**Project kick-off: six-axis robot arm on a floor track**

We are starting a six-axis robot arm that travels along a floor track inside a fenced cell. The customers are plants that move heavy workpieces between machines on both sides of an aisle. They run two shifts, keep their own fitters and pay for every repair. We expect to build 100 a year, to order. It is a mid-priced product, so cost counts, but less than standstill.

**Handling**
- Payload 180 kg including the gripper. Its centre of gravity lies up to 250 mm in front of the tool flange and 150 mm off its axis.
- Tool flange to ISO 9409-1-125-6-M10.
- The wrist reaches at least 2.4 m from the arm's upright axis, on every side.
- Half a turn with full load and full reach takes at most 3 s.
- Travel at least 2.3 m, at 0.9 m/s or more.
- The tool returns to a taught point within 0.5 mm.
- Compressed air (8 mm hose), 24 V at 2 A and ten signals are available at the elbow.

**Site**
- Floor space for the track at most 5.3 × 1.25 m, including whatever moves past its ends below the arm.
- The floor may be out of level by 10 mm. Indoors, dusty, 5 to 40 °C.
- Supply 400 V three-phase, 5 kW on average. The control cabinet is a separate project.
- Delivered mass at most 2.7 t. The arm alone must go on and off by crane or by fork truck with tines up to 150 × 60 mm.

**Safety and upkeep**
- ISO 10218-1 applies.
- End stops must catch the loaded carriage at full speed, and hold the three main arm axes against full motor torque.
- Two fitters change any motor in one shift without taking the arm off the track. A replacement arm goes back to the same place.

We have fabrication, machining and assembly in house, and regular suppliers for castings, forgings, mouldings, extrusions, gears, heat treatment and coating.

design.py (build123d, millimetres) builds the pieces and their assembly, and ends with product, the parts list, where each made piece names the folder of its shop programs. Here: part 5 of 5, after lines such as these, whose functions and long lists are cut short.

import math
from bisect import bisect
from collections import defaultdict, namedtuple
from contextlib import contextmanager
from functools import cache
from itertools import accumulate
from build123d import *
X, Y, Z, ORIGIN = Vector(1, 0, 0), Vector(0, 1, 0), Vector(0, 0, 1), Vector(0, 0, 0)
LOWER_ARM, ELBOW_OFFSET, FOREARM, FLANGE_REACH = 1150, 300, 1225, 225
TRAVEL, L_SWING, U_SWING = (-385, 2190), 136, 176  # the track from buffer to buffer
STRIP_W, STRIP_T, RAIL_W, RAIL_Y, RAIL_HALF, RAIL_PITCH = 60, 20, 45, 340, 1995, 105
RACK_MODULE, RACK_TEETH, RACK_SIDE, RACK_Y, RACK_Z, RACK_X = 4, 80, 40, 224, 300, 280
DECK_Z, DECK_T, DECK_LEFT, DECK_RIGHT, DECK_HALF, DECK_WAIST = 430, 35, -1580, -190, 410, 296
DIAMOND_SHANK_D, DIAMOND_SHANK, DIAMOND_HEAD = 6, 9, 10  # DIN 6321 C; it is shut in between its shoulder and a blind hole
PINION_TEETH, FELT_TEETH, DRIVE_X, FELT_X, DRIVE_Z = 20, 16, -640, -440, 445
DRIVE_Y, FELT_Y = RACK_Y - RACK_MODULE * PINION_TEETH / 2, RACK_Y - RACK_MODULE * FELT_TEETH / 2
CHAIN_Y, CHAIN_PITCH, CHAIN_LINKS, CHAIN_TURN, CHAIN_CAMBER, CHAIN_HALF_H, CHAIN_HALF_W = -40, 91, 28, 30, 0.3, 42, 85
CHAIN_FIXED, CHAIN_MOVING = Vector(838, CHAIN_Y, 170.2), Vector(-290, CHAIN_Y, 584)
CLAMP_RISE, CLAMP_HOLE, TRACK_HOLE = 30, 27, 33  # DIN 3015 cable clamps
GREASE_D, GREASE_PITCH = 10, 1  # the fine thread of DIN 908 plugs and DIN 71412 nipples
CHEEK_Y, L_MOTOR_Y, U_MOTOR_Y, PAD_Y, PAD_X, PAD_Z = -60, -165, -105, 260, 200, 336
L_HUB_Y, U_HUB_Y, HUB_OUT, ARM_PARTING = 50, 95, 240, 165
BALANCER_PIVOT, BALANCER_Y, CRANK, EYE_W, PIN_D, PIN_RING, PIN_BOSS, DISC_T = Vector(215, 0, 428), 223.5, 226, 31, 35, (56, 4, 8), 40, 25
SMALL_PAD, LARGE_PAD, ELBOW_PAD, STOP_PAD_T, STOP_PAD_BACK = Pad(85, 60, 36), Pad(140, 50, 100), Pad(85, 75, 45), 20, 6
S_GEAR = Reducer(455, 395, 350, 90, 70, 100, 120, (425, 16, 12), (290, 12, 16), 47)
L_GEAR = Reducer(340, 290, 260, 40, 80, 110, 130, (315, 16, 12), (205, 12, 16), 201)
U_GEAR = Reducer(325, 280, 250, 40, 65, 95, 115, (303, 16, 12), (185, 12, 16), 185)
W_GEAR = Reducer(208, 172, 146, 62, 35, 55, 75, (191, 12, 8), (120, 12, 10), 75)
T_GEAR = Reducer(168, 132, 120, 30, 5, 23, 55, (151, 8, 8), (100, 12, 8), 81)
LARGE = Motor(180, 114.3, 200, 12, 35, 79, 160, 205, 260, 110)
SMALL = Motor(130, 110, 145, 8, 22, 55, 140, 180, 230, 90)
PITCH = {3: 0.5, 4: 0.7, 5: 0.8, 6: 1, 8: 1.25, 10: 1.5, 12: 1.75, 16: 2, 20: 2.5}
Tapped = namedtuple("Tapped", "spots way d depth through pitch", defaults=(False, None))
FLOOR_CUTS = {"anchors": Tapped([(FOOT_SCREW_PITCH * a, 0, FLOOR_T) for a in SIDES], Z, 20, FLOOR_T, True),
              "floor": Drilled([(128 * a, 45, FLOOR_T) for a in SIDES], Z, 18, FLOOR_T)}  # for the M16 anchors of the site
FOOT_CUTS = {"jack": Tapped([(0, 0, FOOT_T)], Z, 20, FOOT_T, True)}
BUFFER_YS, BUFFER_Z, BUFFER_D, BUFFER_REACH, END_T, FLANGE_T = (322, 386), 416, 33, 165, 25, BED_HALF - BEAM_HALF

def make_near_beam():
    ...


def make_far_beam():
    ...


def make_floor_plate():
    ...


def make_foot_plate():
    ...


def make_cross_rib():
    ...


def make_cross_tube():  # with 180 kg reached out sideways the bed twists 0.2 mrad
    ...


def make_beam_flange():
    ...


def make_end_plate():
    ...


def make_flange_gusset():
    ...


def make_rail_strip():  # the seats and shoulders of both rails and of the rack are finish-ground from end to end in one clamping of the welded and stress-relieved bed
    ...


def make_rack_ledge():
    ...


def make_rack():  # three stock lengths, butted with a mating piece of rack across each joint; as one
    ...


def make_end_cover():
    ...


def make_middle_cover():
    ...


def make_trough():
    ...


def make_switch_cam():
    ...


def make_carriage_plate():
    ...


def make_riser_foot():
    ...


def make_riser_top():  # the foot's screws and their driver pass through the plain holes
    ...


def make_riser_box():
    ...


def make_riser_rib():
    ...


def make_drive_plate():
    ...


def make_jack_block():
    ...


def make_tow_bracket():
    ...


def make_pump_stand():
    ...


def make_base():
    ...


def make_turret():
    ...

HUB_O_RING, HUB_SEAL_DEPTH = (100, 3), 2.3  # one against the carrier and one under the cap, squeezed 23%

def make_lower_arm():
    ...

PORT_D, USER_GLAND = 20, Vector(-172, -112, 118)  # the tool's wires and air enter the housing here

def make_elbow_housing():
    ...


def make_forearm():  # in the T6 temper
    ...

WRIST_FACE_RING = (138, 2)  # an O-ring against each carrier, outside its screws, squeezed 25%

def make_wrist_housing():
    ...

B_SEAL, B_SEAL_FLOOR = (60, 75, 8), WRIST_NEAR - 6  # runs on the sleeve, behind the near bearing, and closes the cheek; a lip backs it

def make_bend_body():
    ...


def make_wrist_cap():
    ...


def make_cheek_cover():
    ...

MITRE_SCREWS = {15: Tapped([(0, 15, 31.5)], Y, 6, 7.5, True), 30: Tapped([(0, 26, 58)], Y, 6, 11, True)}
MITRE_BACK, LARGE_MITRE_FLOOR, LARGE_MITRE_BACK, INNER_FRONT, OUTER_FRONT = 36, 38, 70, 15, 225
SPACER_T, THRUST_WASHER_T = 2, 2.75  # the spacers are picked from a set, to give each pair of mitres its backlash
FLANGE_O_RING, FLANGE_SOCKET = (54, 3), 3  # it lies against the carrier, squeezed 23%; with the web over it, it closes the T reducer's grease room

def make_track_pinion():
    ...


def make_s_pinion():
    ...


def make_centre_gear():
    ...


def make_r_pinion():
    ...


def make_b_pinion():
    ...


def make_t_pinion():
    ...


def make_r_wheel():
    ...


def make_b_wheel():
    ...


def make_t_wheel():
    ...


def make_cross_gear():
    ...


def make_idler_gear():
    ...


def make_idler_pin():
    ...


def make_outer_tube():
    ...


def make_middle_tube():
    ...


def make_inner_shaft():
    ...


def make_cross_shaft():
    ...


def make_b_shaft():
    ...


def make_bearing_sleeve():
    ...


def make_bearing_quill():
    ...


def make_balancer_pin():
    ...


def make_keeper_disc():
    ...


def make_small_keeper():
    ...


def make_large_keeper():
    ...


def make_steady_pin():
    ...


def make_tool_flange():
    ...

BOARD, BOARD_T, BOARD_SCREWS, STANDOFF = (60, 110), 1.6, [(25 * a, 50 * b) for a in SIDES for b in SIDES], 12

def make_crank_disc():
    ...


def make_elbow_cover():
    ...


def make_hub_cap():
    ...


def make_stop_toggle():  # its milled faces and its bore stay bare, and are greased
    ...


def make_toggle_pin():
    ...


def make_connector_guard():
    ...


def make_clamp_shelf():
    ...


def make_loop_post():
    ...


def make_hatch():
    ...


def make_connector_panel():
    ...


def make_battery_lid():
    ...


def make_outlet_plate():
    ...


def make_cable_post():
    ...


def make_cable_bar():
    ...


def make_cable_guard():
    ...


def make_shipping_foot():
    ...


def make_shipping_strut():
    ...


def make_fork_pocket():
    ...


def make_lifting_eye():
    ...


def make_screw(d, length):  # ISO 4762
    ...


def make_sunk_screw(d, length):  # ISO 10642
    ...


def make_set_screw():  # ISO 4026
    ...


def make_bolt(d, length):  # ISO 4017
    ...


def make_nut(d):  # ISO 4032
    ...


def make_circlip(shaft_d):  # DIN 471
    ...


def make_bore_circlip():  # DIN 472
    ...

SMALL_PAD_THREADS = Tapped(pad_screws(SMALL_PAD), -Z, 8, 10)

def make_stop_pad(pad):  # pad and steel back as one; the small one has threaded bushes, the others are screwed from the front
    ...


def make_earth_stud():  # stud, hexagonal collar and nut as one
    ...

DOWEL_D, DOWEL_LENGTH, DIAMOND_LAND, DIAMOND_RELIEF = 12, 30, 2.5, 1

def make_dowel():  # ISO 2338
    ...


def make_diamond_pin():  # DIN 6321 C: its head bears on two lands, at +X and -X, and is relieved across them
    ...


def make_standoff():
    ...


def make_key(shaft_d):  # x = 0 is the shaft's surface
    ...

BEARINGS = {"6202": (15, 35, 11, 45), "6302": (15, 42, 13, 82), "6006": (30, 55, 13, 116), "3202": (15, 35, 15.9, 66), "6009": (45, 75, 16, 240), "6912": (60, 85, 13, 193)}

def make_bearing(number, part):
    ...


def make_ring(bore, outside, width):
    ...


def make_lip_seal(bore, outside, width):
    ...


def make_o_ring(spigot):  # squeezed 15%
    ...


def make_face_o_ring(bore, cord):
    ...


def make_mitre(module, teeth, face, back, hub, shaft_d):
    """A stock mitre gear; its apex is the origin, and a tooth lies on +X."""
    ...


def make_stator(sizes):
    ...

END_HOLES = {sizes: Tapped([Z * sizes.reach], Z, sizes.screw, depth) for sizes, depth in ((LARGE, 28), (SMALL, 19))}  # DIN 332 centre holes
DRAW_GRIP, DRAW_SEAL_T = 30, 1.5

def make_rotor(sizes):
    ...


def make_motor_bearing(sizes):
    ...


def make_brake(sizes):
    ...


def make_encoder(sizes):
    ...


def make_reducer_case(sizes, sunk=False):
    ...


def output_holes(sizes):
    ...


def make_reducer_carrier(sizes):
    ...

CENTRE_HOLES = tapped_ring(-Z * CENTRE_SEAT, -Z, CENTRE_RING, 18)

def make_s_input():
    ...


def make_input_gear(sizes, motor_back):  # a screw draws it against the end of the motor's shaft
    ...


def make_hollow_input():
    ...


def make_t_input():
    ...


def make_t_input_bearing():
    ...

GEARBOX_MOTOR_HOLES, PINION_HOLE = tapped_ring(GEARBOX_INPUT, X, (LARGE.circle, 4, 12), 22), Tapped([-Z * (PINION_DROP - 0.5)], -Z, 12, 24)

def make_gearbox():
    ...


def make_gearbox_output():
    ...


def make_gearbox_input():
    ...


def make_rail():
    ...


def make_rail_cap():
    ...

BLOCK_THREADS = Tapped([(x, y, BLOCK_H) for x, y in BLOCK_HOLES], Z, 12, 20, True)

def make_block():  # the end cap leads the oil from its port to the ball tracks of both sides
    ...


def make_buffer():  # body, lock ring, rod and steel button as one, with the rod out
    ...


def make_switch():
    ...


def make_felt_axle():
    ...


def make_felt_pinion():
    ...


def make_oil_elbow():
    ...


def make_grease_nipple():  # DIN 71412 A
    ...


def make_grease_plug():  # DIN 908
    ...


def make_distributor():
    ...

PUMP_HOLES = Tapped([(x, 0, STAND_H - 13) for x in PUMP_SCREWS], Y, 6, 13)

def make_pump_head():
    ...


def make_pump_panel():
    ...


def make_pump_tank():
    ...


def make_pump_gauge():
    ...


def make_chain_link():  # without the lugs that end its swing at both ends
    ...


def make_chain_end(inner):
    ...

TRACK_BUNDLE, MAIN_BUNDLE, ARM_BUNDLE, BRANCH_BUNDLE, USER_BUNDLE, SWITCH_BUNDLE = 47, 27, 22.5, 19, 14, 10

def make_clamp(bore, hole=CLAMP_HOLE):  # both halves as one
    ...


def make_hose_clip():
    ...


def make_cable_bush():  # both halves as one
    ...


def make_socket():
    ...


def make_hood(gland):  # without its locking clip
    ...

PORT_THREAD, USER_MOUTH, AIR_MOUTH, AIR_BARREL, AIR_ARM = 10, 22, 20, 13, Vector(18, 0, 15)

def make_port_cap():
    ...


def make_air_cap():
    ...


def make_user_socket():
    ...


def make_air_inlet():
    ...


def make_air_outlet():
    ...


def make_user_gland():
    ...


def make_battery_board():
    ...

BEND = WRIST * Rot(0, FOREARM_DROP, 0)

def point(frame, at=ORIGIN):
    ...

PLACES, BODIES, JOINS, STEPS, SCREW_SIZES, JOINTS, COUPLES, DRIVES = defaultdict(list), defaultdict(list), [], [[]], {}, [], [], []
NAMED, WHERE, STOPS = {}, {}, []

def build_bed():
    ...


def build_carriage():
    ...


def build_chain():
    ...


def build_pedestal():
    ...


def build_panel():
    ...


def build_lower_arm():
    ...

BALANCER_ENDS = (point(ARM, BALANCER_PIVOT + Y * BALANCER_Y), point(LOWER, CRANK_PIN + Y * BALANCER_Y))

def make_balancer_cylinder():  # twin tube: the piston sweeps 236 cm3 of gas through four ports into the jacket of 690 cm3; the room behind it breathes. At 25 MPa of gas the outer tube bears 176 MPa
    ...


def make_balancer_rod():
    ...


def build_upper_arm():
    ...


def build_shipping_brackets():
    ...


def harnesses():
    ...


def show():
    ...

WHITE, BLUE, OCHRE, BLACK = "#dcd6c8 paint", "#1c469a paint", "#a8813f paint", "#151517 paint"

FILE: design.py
STEEL, STRONG, IRON, LIGHT, GEAR_STEEL = "mild steel S235", "structural steel S355", "ductile iron", "aluminium A356", "case-hardening steel 16MnCr5"
TEMPERED = "alloy steel 42CrMo4"
MADE = [
    (STEEL, WHITE, "Foot plate, Cross rib, Cross tube, Near beam, Far beam, Rail strip, Rack ledge, Beam flange, Flange gusset, Carriage plate, Riser foot, Riser box, Riser rib, "
                   "Riser top, Pump stand, Drive plate, Jack block, Tow bracket"),
    (STRONG, WHITE, "End plate"),
    (STRONG, BLUE, "Crank disc, Stop toggle"),
    ("steel DC01", WHITE, "End cover, Middle cover, Trough"),
    (STEEL, "zinc steel", "Floor plate, Switch cam, Keeper disc, Small keeper, Large keeper, Hub cap"),
    (IRON, BLUE, "Base, Turret, Lower arm, Elbow housing, Wrist housing, Bend body"),
    (LIGHT, BLUE, "Forearm, Wrist cap, Cheek cover"),
    (STEEL, BLUE, "Elbow cover, Hatch, Connector panel, Battery lid, Outlet plate, Connector guard"),
    (STEEL, BLACK, "Cable post, Loop post, Clamp shelf, Cable bar, Cable guard"),
    (STEEL, OCHRE, "Shipping foot, Shipping strut, Fork pocket, Lifting eye"),
    (GEAR_STEEL, "steel", "Track pinion"),
    (TEMPERED, "steel", "S pinion, Centre gear, R pinion, B pinion, T pinion, R wheel, B wheel, T wheel, Cross gear, Idler gear, Toggle pin"),
    ("steel C45", "steel", "Outer tube, Middle tube, Cross shaft, Idler pin, Steady pin, B shaft, Bearing sleeve, Bearing quill"),
    ("bearing steel 100Cr6", "steel", "Inner shaft"),
    (TEMPERED, "blackened steel", "Balancer pin, Tool flange"),
    ("FR4", "green plastic", "Battery board")]


def threads(holes):
    return [{"male": False, "d": holes.d, "pitch": PITCH[holes.d], "from": spot, "to": Vector(spot) - holes.way * holes.depth} for spot in holes.spots]


def stud(d, pitch, start, end):
    return [{"male": True, "d": d, "pitch": pitch, "from": Z * start, "to": Z * end}]


def bought(name, finish, grams, thread=None, material="steel"):
    return {"bought": name, "finish": finish, "material": material, "grams": grams, **({"threads": thread} if thread else {})}


def parts_list():
    pieces = {name: {"folder": name.lower().replace(" ", "_"), "material": material, "finish": finish} for material, finish, names in MADE for name in names.split(", ")}
    pieces["Floor plate"]["threads"], pieces["Foot plate"]["threads"] = threads(FLOOR_CUTS["anchors"]), threads(FOOT_CUTS["jack"])
    pieces.update({name: {"bought": name.replace("Screw", "ISO4762").replace("Bolt", "ISO4017"), "finish": "blackened steel"} for name in SCREW_SIZES})
    for number, (bore, outside, width, grams) in BEARINGS.items():
        pieces.update({f"Bearing {number} {ring_name}": bought(f"sealed ball bearing {number}-2RS C3 {bore}x{outside}x{width}", "steel", round(grams * share)) for ring_name, share in (("inner", 0.3), ("cage", 0.2), ("outer", 0.5))})
    for size, name, grams in (("Large", "AC servo motor 5.5 kW 400 V 21 A 35 Nm (87 peak), up to 3900 rpm, 180 flange, with oil seal, 24 V brake and absolute encoder", (14700, 6000, 3400, 600, 290)),
                              ("Small", "AC servo motor 1.8 kW 400 V 7.8 A 11.5 Nm (28 peak), up to 4500 rpm, 130 flange, with oil seal, 24 V brake and absolute encoder", (5400, 2100, 1500, 400, 110))):
        pieces.update({f"{size} motor {part}": bought(name, "steel" if part in ("rotor", "bearing") else BLACK, g) for part, g in zip(("stator", "rotor", "brake", "encoder", "bearing"), grams)})
    pieces["Large motor rotor"]["threads"], pieces["Small motor rotor"]["threads"] = threads(END_HOLES[LARGE]), threads(END_HOLES[SMALL])
    for kind, sizes, name, grams in (("S", S_GEAR, "hollow cycloidal reducer 4000 Nm", (30000, 52000, 3000)), ("L", L_GEAR, "cycloidal reducer 5400 Nm", (17000, 42000, 1700)),
                                     ("U", U_GEAR, "cycloidal reducer 4900 Nm", (15500, 38000, 1600)), ("Wrist", W_GEAR, "hollow cycloidal reducer 1150 Nm", (4500, 6500, 700)),
                                     ("T", T_GEAR, "cycloidal reducer 800 Nm", (2000, 4200, 300))):
        name = f"{name} {sizes.ratio}:1 with main bearings and output seal"
        pieces.update({kind + " reducer case": bought(name, BLUE, grams[0]), kind + " reducer input": bought(name, "steel", grams[2], threads(CENTRE_HOLES) if kind == "S" else None),
                       kind + " reducer carrier": bought(name, "blackened steel", grams[1], None if sizes is W_GEAR else threads(output_holes(sizes)))})
        pieces[kind + " O-ring"] = bought(f"O-ring {sizes.body - 5}x2", "black rubber", round(sizes.body / 85, 1), material="rubber NBR")
    pieces["T reducer bearing"] = bought(name, "steel", 45)
    guide, gearbox, pump = f"linear guide size 45, rail {2 * RAIL_HALF} with flanged ball blocks", "right-angle planetary gearbox 10:1, 450 Nm", "oil lubrication pump 24 V 20 W, 2 l, with level switch"
    chain, felt, balancer = "energy chain 56 x 140, pitch 91, R175", "felt lubrication pinion module 4 on its axle", "twin-tube gas spring balancer, pulling, 20.9 to 27.9 kN, stroke 230, with GE35 eyes"
    port = stud(PORT_D, 1.5, 0, -PORT_THREAD)
    pieces.update({
        "Nut": {"bought": "ISO4032 M20", "finish": "blackened steel"}, "Lock nut": {"bought": "ISO4032 M10"},
        "Circlip": bought("circlip DIN 471 15x1", "blackened steel", 0.7), "Earth stud": bought("earth stud M6 with toothed washers and nut", "brass", 13, stud(6, 1, 0, -11), "brass"),
        "Set screw": {"bought": "ISO4026 M6x8"}, "Dowel": {"bought": "ISO2338 12x30"}, "Standoff": {"bought": f"STANDOFF M3x{STANDOFF}"},
        "Diamond pin": bought(f"hardened diamond locating pin DIN 6321 C {DOWEL_D}x{DIAMOND_HEAD}, shank n6, head g6", "steel", 8),
        "Small key": bought("parallel key DIN 6885 B 5x5x16", "steel", 3), "Large key": bought("parallel key DIN 6885 A 8x5x22", "steel", 6),
        "Needle bearing": bought("needle bearing HK1512", "steel", 11), "Thrust bearing": bought("needle thrust cage AXK1528", "steel", 4), "Washer": {"bought": "ISO7089 M12"},
        "Small spacer": bought("spacer ring 15x21x2", "steel", 3), "Large spacer": bought("spacer ring 30x36x2", "steel", 5),
        "Steady bush": bought("sintered bronze bush 15x20 in a rubber jacket", "black rubber", 12, material="rubber NBR"),  # bush and jacket as one
        "Small mitre gear": bought("carburised and ground mitre gear module 2.5, 20 teeth, keyed bore 15", "steel", 135, threads(MITRE_SCREWS[15])),
        "Large mitre gear": bought("carburised and ground mitre gear module 2.5, 30 teeth, keyed bore 30", "steel", 580, threads(MITRE_SCREWS[30])),
        "S seal": bought("shaft seal 100x120x12", "black rubber", 70, material="rubber NBR"), "Input seal": bought("FKM shaft seal 52x72x8", "black rubber", 25, material="rubber FKM"),
        "Large O-ring": bought("O-ring 111x2", "black rubber", 1.3, material="rubber NBR"), "Small O-ring": bought("O-ring 106.6x2", "black rubber", 1.3, material="rubber NBR"),
        "Grease nipple": bought(f"grease nipple DIN 71412 A M{GREASE_D}x{GREASE_PITCH}", "zinc steel", 8, stud(GREASE_D, GREASE_PITCH, 0, -6)),
        "Grease plug": bought(f"screw plug DIN 908 M{GREASE_D}x{GREASE_PITCH} with captive seal", "zinc steel", 8, stud(GREASE_D, GREASE_PITCH, 0, -8)),
        "Rail": bought(guide, "steel", 42200), "Runner block": bought(guide, "steel", 2800, threads(BLOCK_THREADS)),
        "Buffer": bought("hydraulic shock absorber M33x1.5, stroke 50, 330 J, with lock ring", "blackened steel", 640, stud(BUFFER_D, 1.5, 0, -END_T)),
        "Rack": bought(f"three hardened and ground racks module {RACK_MODULE}, {RACK_SIDE}x{RACK_SIDE}x1005, drilled", "steel", 33000),
        "Rail cap": bought("cap for the screw holes of a size 45 rail", "black plastic", 1.5, material="acetal (POM)"), "Port O-ring": {"bought": "ORING 5x1.5"},
        **{f"{kind} stop pad": bought(f"polyurethane stop pad {pad.length}x{pad.width}x{STOP_PAD_T}, 95 Shore A, on a steel back", "black rubber", grams, threads(SMALL_PAD_THREADS) if pad is SMALL_PAD else None, "rubber")
           for kind, pad, grams in (("Small", SMALL_PAD, 320), ("Large", LARGE_PAD, 440), ("Elbow", ELBOW_PAD, 400))},
        "Hub O-ring": {"bought": "ORING {}x{}".format(*HUB_O_RING)}, "Sealing washer": bought("bonded sealing washer 12.7x19x1.5", "zinc steel", 2),
        "Carrier O-ring": {"bought": "ORING {}x{}".format(*WRIST_FACE_RING)}, "Flange O-ring": {"bought": "ORING {}x{}".format(*FLANGE_O_RING)},
        "Bore circlip": {**bought("circlip DIN 472 35x1.5", "blackened steel", 3.5, material="spring steel"), "flexible": True},
        "Cheek seal": bought("shaft seal {}x{}x{}".format(*B_SEAL), "black rubber", 22, material="rubber NBR"),
        "Countersunk screw": {"bought": "ISO10642 M12x30", "finish": "blackened steel"}, "Large circlip": {**bought("circlip DIN 471 35x1.5", "blackened steel", 4, material="spring steel"), "flexible": True},
        "Thrust washer": bought("hardened bearing washer LS1528", "steel", 9), "Tube seal": bought("FKM shaft seal 50x68x8", "black rubber", 22, material="rubber FKM"),
        "Gearbox": bought(gearbox, "#8a8668 paint", 17000, threads(GEARBOX_MOTOR_HOLES)), "Gearbox output": bought(gearbox, "steel", 4000, threads(PINION_HOLE)), "Gearbox input": bought(gearbox, "steel", 1200),
        "Pump head": bought(pump, "#d9a514 plastic", 1700, threads(PUMP_HOLES), "ABS"), "Pump tank": bought(pump, "black plastic", 500, material="PC"),
        "Pump panel": bought(pump, "#33363f plastic", 40, material="PC"), "Pump gauge": bought(pump, "chrome", 70),
        "Distributor": bought("five-way oil metering distributor", "zinc", 330, material="zinc"), "Oil elbow": bought("oil elbow fitting M8 for 4 mm tube", "brass", 18, stud(8, 1.25, 0, -7), "brass"),
        "Felt axle": bought(felt, "steel", 280, stud(12, 1.75, 0, -DECK_T) + threads(Tapped([ORIGIN], Z, 8, 10))), "Felt pinion": bought(felt, "felt", 40, material="felt"),
        "Proximity switch": bought("inductive safety switch M18 24 V, NC and NO outputs, 8 mm range, with M12 socket", "nickel", 80, stud(18, 1, 0, -70), "brass"),
        "Chain link": bought(chain, "black plastic", 270, material="PA6-GF30"),
        "Fixed chain end": bought("energy chain end bracket with eyes and strain relief", "black plastic", 480, material="PA6-GF30"),
        "Moving chain end": bought("energy chain end bracket with pins and strain relief", "black plastic", 480, material="PA6-GF30"),
        "Balancer cylinder": bought(balancer, BLUE, 6000), "Balancer rod": bought(balancer, "chrome", 1800),
        **{f"{kind} cable clamp": bought(f"two-part cable clamp DIN 3015, bore {bore}", "black plastic", 80, material="PP")
           for kind, bore in (("Track", TRACK_BUNDLE), ("Main", MAIN_BUNDLE), ("Arm", ARM_BUNDLE), ("Branch", BRANCH_BUNDLE), ("Switch", SWITCH_BUNDLE))},
        "Hose clip": bought("screw-in tube clip M6, bore 4", "black plastic", 1.5, stud(6, 1, 0, -8), "PA6"),
        "Cable bush": bought(f"split flanged cable gland, bore {ARM_BUNDLE}", "black plastic", 75, material="PA6"),
        **{f"{kind} {part}": bought(f"heavy-duty connector 16B, {housing} with {insert}", "grey paint", grams, material="aluminium")
           for kind, insert in (("Power", "modular crimp insert, 500 V, 12 x 40 A and 12 x 16 A"), ("Signal", "40-pin crimp insert, 10 A"))
           for part, housing, grams in (("socket", "bulkhead housing", 190), ("hood", "side-entry hood and locking clip", 280))},
        "User socket": bought("panel socket M23, 12 pins, M20x1.5", "black plastic", 45, port, "zinc"), "User gland": bought(f"cable gland M20x1.5, bore {USER_BUNDLE}", "black plastic", 10, port, "PA6"),
        "Air inlet": bought("push-in bulkhead union M20x1.5 for 8 mm hose", "nickel", 55, port, "brass"),
        "Air outlet": bought("push-in bulkhead elbow M20x1.5 for 8 mm hose", "nickel", 75, stud(PORT_D, 1.5, 0, -AIR_BARREL), "brass"),
        "Port cap": bought("blanking plug M20x1.5", "black plastic", 14, port, "PA6"),
        "Air port cap": bought("red screw cap M20x1.5", "#c0281e plastic", 14, [{**port[0], "male": False, "to": Z * (PORT_THREAD + 2)}], "PA6")})
    return pieces


def copies(piece, shape):
    return [place * shape for place in PLACES[piece]]


if __name__ == "__main__":
    for build in (build_bed, build_carriage, build_chain, build_pedestal, build_lower_arm, build_upper_arm, build_panel, build_shipping_brackets):
        build()
    assembly = Compound(children=[
        *copies("Floor plate", make_floor_plate()),  # Floor plate
        *copies("Foot plate", make_foot_plate()),  # Foot plate
        *copies("Cross rib", make_cross_rib()),  # Cross rib
        *copies("Cross tube", make_cross_tube()),  # Cross tube
        *copies("Near beam", make_near_beam()),  # Near beam
        *copies("Far beam", make_far_beam()),  # Far beam
        *copies("Rail strip", make_rail_strip()),  # Rail strip
        *copies("Rack ledge", make_rack_ledge()),  # Rack ledge
        *copies("Beam flange", make_beam_flange()),  # Beam flange
        *copies("Flange gusset", make_flange_gusset()),  # Flange gusset
        *copies("Nut", make_nut(20)),  # Nut
        *copies("Rail", make_rail()),  # Rail
        *copies("Rail cap", make_rail_cap()),  # Rail cap
        *copies("Rack", make_rack()),  # Rack
        *copies("Switch cam", make_switch_cam()),  # Switch cam
        *copies("Trough", make_trough()),  # Trough
        *copies("Track cable clamp", make_clamp(TRACK_BUNDLE, TRACK_HOLE)),  # Track cable clamp
        *copies("Earth stud", make_earth_stud()),  # Earth stud
        *copies("Runner block", make_block()),  # Runner block
        *copies("End plate", make_end_plate()),  # End plate
        *copies("Buffer", make_buffer()),  # Buffer
        *copies("Port O-ring", make_face_o_ring(5, 1.5)),  # Port O-ring
        *copies("Carriage plate", make_carriage_plate()),  # Carriage plate
        *copies("Riser foot", make_riser_foot()),  # Riser foot
        *copies("Riser box", make_riser_box()),  # Riser box
        *copies("Riser rib", make_riser_rib()),  # Riser rib
        *copies("Riser top", make_riser_top()),  # Riser top
        *copies("Dowel", make_dowel()),  # Dowel
        *copies("Pump stand", make_pump_stand()),  # Pump stand
        *copies("Pump head", make_pump_head()),  # Pump head
        *copies("Pump tank", make_pump_tank()),  # Pump tank
        *copies("Pump panel", make_pump_panel()),  # Pump panel
        *copies("Pump gauge", make_pump_gauge()),  # Pump gauge
        *copies("Distributor", make_distributor()),  # Distributor
        *copies("Proximity switch", make_switch()),  # Proximity switch
        *copies("Switch cable clamp", make_clamp(SWITCH_BUNDLE)),  # Switch cable clamp
        *copies("Hose clip", make_hose_clip()),  # Hose clip
        *copies("Felt axle", make_felt_axle()),  # Felt axle
        *copies("Felt pinion", make_felt_pinion()),  # Felt pinion
        *copies("Oil elbow", make_oil_elbow()),  # Oil elbow
        *copies("Drive plate", make_drive_plate()),  # Drive plate
        *copies("Washer", make_ring(13, 24, 2.5)),  # Washer
        *copies("Jack block", make_jack_block()),  # Jack block
        *copies("Lock nut", make_nut(10)),  # Lock nut
        *copies("Gearbox", make_gearbox()),  # Gearbox
        *copies("Gearbox output", make_gearbox_output()),  # Gearbox output
        *copies("Gearbox input", make_gearbox_input()),  # Gearbox input
        *copies("Track pinion", make_track_pinion()),  # Track pinion
        *copies("Keeper disc", make_keeper_disc()),  # Keeper disc
        *copies("Large motor stator", make_stator(LARGE)),  # Large motor stator
        *copies("Large motor brake", make_brake(LARGE)),  # Large motor brake
        *copies("Large motor encoder", make_encoder(LARGE)),  # Large motor encoder
        *copies("Large motor rotor", make_rotor(LARGE)),  # Large motor rotor
        *copies("Large motor bearing", make_motor_bearing(LARGE)),  # Large motor bearing
        *copies("Tow bracket", make_tow_bracket()),  # Tow bracket
        *copies("Moving chain end", make_chain_end(True)),  # Moving chain end
        *copies("Fixed chain end", make_chain_end(False)),  # Fixed chain end
        *copies("Chain link", make_chain_link()),  # Chain link
        *copies("End cover", make_end_cover()),  # End cover
        *copies("Middle cover", make_middle_cover()),  # Middle cover
        *copies("S reducer case", make_reducer_case(S_GEAR)),  # S reducer case
        *copies("S reducer carrier", make_reducer_carrier(S_GEAR)),  # S reducer carrier
        *copies("S reducer input", make_s_input()),  # S reducer input
        *copies("S O-ring", make_o_ring(S_GEAR.body)),  # S O-ring
        *copies("Centre gear", make_centre_gear()),  # Centre gear
        *copies("Turret", make_turret()),  # Turret
        *copies("S seal", make_lip_seal(100, 120, 12)),  # S seal
        *copies("Base", make_base()),  # Base
        *copies("Stop toggle", make_stop_toggle()),  # Stop toggle
        *copies("Small stop pad", make_stop_pad(SMALL_PAD)),  # Small stop pad
        *copies("Toggle pin", make_toggle_pin()),  # Toggle pin
        *copies("Main cable clamp", make_clamp(MAIN_BUNDLE)),  # Main cable clamp
        *copies("Grease nipple", make_grease_nipple()),  # Grease nipple
        *copies("Grease plug", make_grease_plug()),  # Grease plug
        *copies("Cable post", make_cable_post()),  # Cable post
        *copies("Loop post", make_loop_post()),  # Loop post
        *copies("Arm cable clamp", make_clamp(ARM_BUNDLE)),  # Arm cable clamp
        *copies("Large O-ring", make_o_ring(LARGE.pilot)),  # Large O-ring
        *copies("S pinion", make_s_pinion()),  # S pinion
        *copies("Large keeper", make_large_keeper()),  # Large keeper
        *copies("Countersunk screw", make_sunk_screw(12, 30)),  # Countersunk screw
        *copies("Set screw", make_set_screw()),  # Set screw
        *copies("L reducer case", make_reducer_case(L_GEAR)),  # L reducer case
        *copies("L reducer carrier", make_reducer_carrier(L_GEAR)),  # L reducer carrier
        *copies("L reducer input", make_input_gear(L_GEAR, L_HUB_Y - L_MOTOR_Y)),  # L reducer input
        *copies("L O-ring", make_o_ring(L_GEAR.body)),  # L O-ring
        *copies("Input seal", make_lip_seal(52, 72, 8)),  # Input seal
        *copies("Sealing washer", make_ring(12.7, 19, DRAW_SEAL_T)),  # Sealing washer
        *copies("Lower arm", make_lower_arm()),  # Lower arm
        *copies("Hub O-ring", make_face_o_ring(*HUB_O_RING)),  # Hub O-ring
        *copies("Large stop pad", make_stop_pad(LARGE_PAD)),  # Large stop pad
        *copies("Elbow stop pad", make_stop_pad(ELBOW_PAD)),  # Elbow stop pad
        *copies("Hatch", make_hatch()),  # Hatch
        *copies("Elbow housing", make_elbow_housing()),  # Elbow housing
        *copies("U reducer case", make_reducer_case(U_GEAR)),  # U reducer case
        *copies("U reducer carrier", make_reducer_carrier(U_GEAR)),  # U reducer carrier
        *copies("U reducer input", make_input_gear(U_GEAR, U_HUB_Y - U_MOTOR_Y)),  # U reducer input
        *copies("U O-ring", make_o_ring(U_GEAR.body)),  # U O-ring
        *copies("Hub cap", make_hub_cap()),  # Hub cap
        *copies("Elbow cover", make_elbow_cover()),  # Elbow cover
        *copies("Cable bush", make_cable_bush()),  # Cable bush
        *copies("Crank disc", make_crank_disc()),  # Crank disc
        *copies("Balancer pin", make_balancer_pin()),  # Balancer pin
        *copies("Large circlip", make_circlip(PIN_D)),  # Large circlip
        *copies("Balancer cylinder", make_balancer_cylinder()),  # Balancer cylinder
        *copies("Balancer rod", make_balancer_rod()),  # Balancer rod
        *copies("Diamond pin", make_diamond_pin()),  # Diamond pin
        *copies("Forearm", make_forearm()),  # Forearm
        *copies("Tube seal", make_lip_seal(50, 68, 8)),  # Tube seal
        *copies("Wrist housing", make_wrist_housing()),  # Wrist housing
        *copies("Carrier O-ring", make_face_o_ring(*WRIST_FACE_RING)),  # Carrier O-ring
        *copies("Middle tube", make_middle_tube()),  # Middle tube
        *copies("Steady bush", make_ring(15.1, 20.4, 20)),  # Steady bush
        *copies("Bearing quill", make_bearing_quill()),  # Bearing quill
        *copies("Bearing 6006 inner", make_bearing("6006", "inner")),  # Bearing 6006 inner
        *copies("Bearing 6006 outer", make_bearing("6006", "outer")),  # Bearing 6006 outer
        *copies("Bearing 6006 cage", make_bearing("6006", "cage")),  # Bearing 6006 cage
        *copies("Large spacer", make_ring(30.1, 36, SPACER_T)),  # Large spacer
        *copies("Large key", make_key(30)),  # Large key
        *copies("Large mitre gear", make_mitre(2.5, 30, 13, LARGE_MITRE_BACK, 52, 30)),  # Large mitre gear
        *copies("Needle bearing", make_ring(15.1, 21, 12)),  # Needle bearing
        *copies("Inner shaft", make_inner_shaft()),  # Inner shaft
        *copies("Thrust bearing", make_ring(15.1, 28, SPACER_T - 0.04)),  # Thrust bearing
        *copies("Thrust washer", make_ring(15.1, 28, THRUST_WASHER_T)),  # Thrust washer
        *copies("Small key", make_key(15)),  # Small key
        *copies("Small mitre gear", make_mitre(2.5, 20, 12, MITRE_BACK, 30, 15)),  # Small mitre gear
        *copies("Wrist reducer case", make_reducer_case(W_GEAR)),  # Wrist reducer case
        *copies("Wrist reducer carrier", make_reducer_carrier(W_GEAR)),  # Wrist reducer carrier
        *copies("Wrist reducer input", make_hollow_input()),  # Wrist reducer input
        *copies("Wrist O-ring", make_o_ring(W_GEAR.body)),  # Wrist O-ring
        *copies("Outer tube", make_outer_tube()),  # Outer tube
        *copies("Bearing 6009 inner", make_bearing("6009", "inner")),  # Bearing 6009 inner
        *copies("Bearing 6009 outer", make_bearing("6009", "outer")),  # Bearing 6009 outer
        *copies("Bearing 6009 cage", make_bearing("6009", "cage")),  # Bearing 6009 cage
        *copies("R wheel", make_r_wheel()),  # R wheel
        *copies("B wheel", make_b_wheel()),  # B wheel
        *copies("Bearing 6302 inner", make_bearing("6302", "inner")),  # Bearing 6302 inner
        *copies("Bearing 6302 outer", make_bearing("6302", "outer")),  # Bearing 6302 outer
        *copies("Bearing 6302 cage", make_bearing("6302", "cage")),  # Bearing 6302 cage
        *copies("T wheel", make_t_wheel()),  # T wheel
        *copies("Circlip", make_circlip(15)),  # Circlip
        *copies("Bend body", make_bend_body()),  # Bend body
        *copies("Cheek seal", make_lip_seal(*B_SEAL)),  # Cheek seal
        *copies("B shaft", make_b_shaft()),  # B shaft
        *copies("Wrist cap", make_wrist_cap()),  # Wrist cap
        *copies("Bearing sleeve", make_bearing_sleeve()),  # Bearing sleeve
        *copies("Bearing 6202 inner", make_bearing("6202", "inner")),  # Bearing 6202 inner
        *copies("Bearing 6202 outer", make_bearing("6202", "outer")),  # Bearing 6202 outer
        *copies("Bearing 6202 cage", make_bearing("6202", "cage")),  # Bearing 6202 cage
        *copies("Cross shaft", make_cross_shaft()),  # Cross shaft
        *copies("Small spacer", make_ring(15.1, 21, SPACER_T)),  # Small spacer
        *copies("Cross gear", make_cross_gear()),  # Cross gear
        *copies("Idler pin", make_idler_pin()),  # Idler pin
        *copies("Idler gear", make_idler_gear()),  # Idler gear
        *copies("Bearing 3202 inner", make_bearing("3202", "inner")),  # Bearing 3202 inner
        *copies("Bearing 3202 outer", make_bearing("3202", "outer")),  # Bearing 3202 outer
        *copies("Bearing 3202 cage", make_bearing("3202", "cage")),  # Bearing 3202 cage
        *copies("Bore circlip", make_bore_circlip()),  # Bore circlip
        *copies("Bearing 6912 inner", make_bearing("6912", "inner")),  # Bearing 6912 inner
        *copies("Bearing 6912 outer", make_bearing("6912", "outer")),  # Bearing 6912 outer
        *copies("Bearing 6912 cage", make_bearing("6912", "cage")),  # Bearing 6912 cage

        *copies("Cheek cover", make_cheek_cover()),  # Cheek cover
        *copies("T reducer case", make_reducer_case(T_GEAR, sunk=True)),  # T reducer case
        *copies("T reducer carrier", make_reducer_carrier(T_GEAR)),  # T reducer carrier
        *copies("T reducer input", make_t_input()),  # T reducer input
        *copies("T reducer bearing", make_t_input_bearing()),  # T reducer bearing
        *copies("T O-ring", make_o_ring(T_GEAR.body)),  # T O-ring
        *copies("Tool flange", make_tool_flange()),  # Tool flange
        *copies("Flange O-ring", make_face_o_ring(*FLANGE_O_RING)),  # Flange O-ring
        *copies("Small motor stator", make_stator(SMALL)),  # Small motor stator
        *copies("Small motor brake", make_brake(SMALL)),  # Small motor brake
        *copies("Small motor encoder", make_encoder(SMALL)),  # Small motor encoder
        *copies("Small motor rotor", make_rotor(SMALL)),  # Small motor rotor
        *copies("Small motor bearing", make_motor_bearing(SMALL)),  # Small motor bearing
        *copies("Small O-ring", make_o_ring(SMALL.pilot)),  # Small O-ring
        *copies("T pinion", make_t_pinion()),  # T pinion
        *copies("B pinion", make_b_pinion()),  # B pinion
        *copies("R pinion", make_r_pinion()),  # R pinion
        *copies("Small keeper", make_small_keeper()),  # Small keeper
        *copies("Steady pin", make_steady_pin()),  # Steady pin
        *copies("Outlet plate", make_outlet_plate()),  # Outlet plate
        *copies("Port cap", make_port_cap()),  # Port cap
        *copies("Air port cap", make_air_cap()),  # Air port cap
        *copies("Air outlet", make_air_outlet()),  # Air outlet
        *copies("User socket", make_user_socket()),  # User socket
        *copies("User gland", make_user_gland()),  # User gland
        *copies("Cable bar", make_cable_bar()),  # Cable bar
        *copies("Cable guard", make_cable_guard()),  # Cable guard
        *copies("Branch cable clamp", make_clamp(BRANCH_BUNDLE)),  # Branch cable clamp
        *copies("Connector panel", make_connector_panel()),  # Connector panel
        *copies("Power socket", make_socket()),  # Power socket
        *copies("Signal socket", make_socket()),  # Signal socket
        *copies("Air inlet", make_air_inlet()),  # Air inlet
        *copies("Clamp shelf", make_clamp_shelf()),  # Clamp shelf
        *copies("Battery lid", make_battery_lid()),  # Battery lid
        *copies("Standoff", make_standoff()),  # Standoff
        *copies("Battery board", make_battery_board()),  # Battery board
        *copies("Power hood", make_hood(44)),  # Power hood
        *copies("Signal hood", make_hood(32)),  # Signal hood
        *copies("Connector guard", make_connector_guard()),  # Connector guard
        *copies("Shipping foot", make_shipping_foot()),  # Shipping foot
        *copies("Shipping strut", make_shipping_strut()),  # Shipping strut
        *copies("Fork pocket", make_fork_pocket()),  # Fork pocket
        *copies("Lifting eye", make_lifting_eye()),  # Lifting eye
        *copies("Screw M3x8", make_screw(3, 8)),  # Screw M3x8
        *copies("Screw M4x8", make_screw(4, 8)),  # Screw M4x8
        *copies("Screw M4x10", make_screw(4, 10)),  # Screw M4x10
        *copies("Screw M5x10", make_screw(5, 10)),  # Screw M5x10
        *copies("Screw M5x12", make_screw(5, 12)),  # Screw M5x12
        *copies("Screw M5x16", make_screw(5, 16)),  # Screw M5x16
        *copies("Screw M6x10", make_screw(6, 10)),  # Screw M6x10
        *copies("Screw M6x12", make_screw(6, 12)),  # Screw M6x12
        *copies("Screw M6x16", make_screw(6, 16)),  # Screw M6x16
        *copies("Screw M6x20", make_screw(6, 20)),  # Screw M6x20
        *copies("Screw M6x30", make_screw(6, 30)),  # Screw M6x30
        *copies("Screw M6x60", make_screw(6, 60)),  # Screw M6x60
        *copies("Screw M6x75", make_screw(6, 75)),  # Screw M6x75
        *copies("Screw M8x20", make_screw(8, 20)),  # Screw M8x20
        *copies("Screw M8x25", make_screw(8, 25)),  # Screw M8x25
        *copies("Screw M8x30", make_screw(8, 30)),  # Screw M8x30
        *copies("Screw M8x35", make_screw(8, 35)),  # Screw M8x35
        *copies("Screw M8x40", make_screw(8, 40)),  # Screw M8x40
        *copies("Screw M8x45", make_screw(8, 45)),  # Screw M8x45
        *copies("Screw M8x50", make_screw(8, 50)),  # Screw M8x50
        *copies("Screw M10x30", make_screw(10, 30)),  # Screw M10x30
        *copies("Bolt M10x45", make_bolt(10, 45)),  # Bolt M10x45
        *copies("Screw M10x55", make_screw(10, 55)),  # Screw M10x55
        *copies("Screw M10x90", make_screw(10, 90)),  # Screw M10x90
        *copies("Screw M12x25", make_screw(12, 25)),  # Screw M12x25
        *copies("Screw M12x30", make_screw(12, 30)),  # Screw M12x30
        *copies("Screw M12x35", make_screw(12, 35)),  # Screw M12x35
        *copies("Screw M12x40", make_screw(12, 40)),  # Screw M12x40
        *copies("Screw M12x50", make_screw(12, 50)),  # Screw M12x50
        *copies("Screw M16x40", make_screw(16, 40)),  # Screw M16x40
        *copies("Screw M16x60", make_screw(16, 60)),  # Screw M16x60
        *copies("Screw M20x55", make_screw(20, 55)),  # Screw M20x55
        *copies("Screw M20x65", make_screw(20, 65)),  # Screw M20x65
        *copies("Bolt M20x110", make_bolt(20, 110)),  # Bolt M20x110
        *copies("Bolt M20x130", make_bolt(20, 130)),  # Bolt M20x130
    ])
    product = {
        "name": "Six-axis 180 kg robot arm on a floor track",
        "yearly": 100,
        "pieces": parts_list(),
        "bodies": BODIES, "joins": JOINS, "joints": JOINTS, "couples": COUPLES, "drives": DRIVES, "order": STEPS[0],
        "stops": [{"joint": "track", "at": at, "between": ["Carriage plate-1", buffer]} for at, buffer in zip(TRAVEL, ("Buffer-1", "Buffer-5"))] + STOPS,
        "followers": [{"joint": "S stop", "between": ["Stop toggle-1", "Turret-1"], "pushed": True}],
        "loops": [{"between": ["balancer rod", "lower arm"], "at": BALANCER_ENDS[1], "axis": Y},
                  {"between": [f"link {CHAIN_LINKS}", "carriage"], "at": CHAIN_MOVING, "axis": Y}],
        "tools": [{"on": "Tool flange-1", "at": point(BEND, Z * FLANGE_REACH), "payload_kg": 180}],
        "harnesses": harnesses(),
        "show": show(),
        "stands": False, "mounted": NAMED["floor plates"],
        "spec": {"grams": 2165000,  # arm 1020 kg, track 1000; estimated: floor plates 100, shipping brackets 45
                 "volts": 400, "watts": 5000, "mates": [["Tool flange-1", "PCD 125"]],
                 "loads": [{"on": "Tool flange-1", "newtons": 1766, "way": -Z}],
                 "flows": [{"of": "oil", "bar": 1, "in": point(WHERE["Oil elbow-5"], (15, 0, 7)), "out": (FELT_X + 4, FELT_Y, RACK_Z + 21), "bore": 1.5}]}}
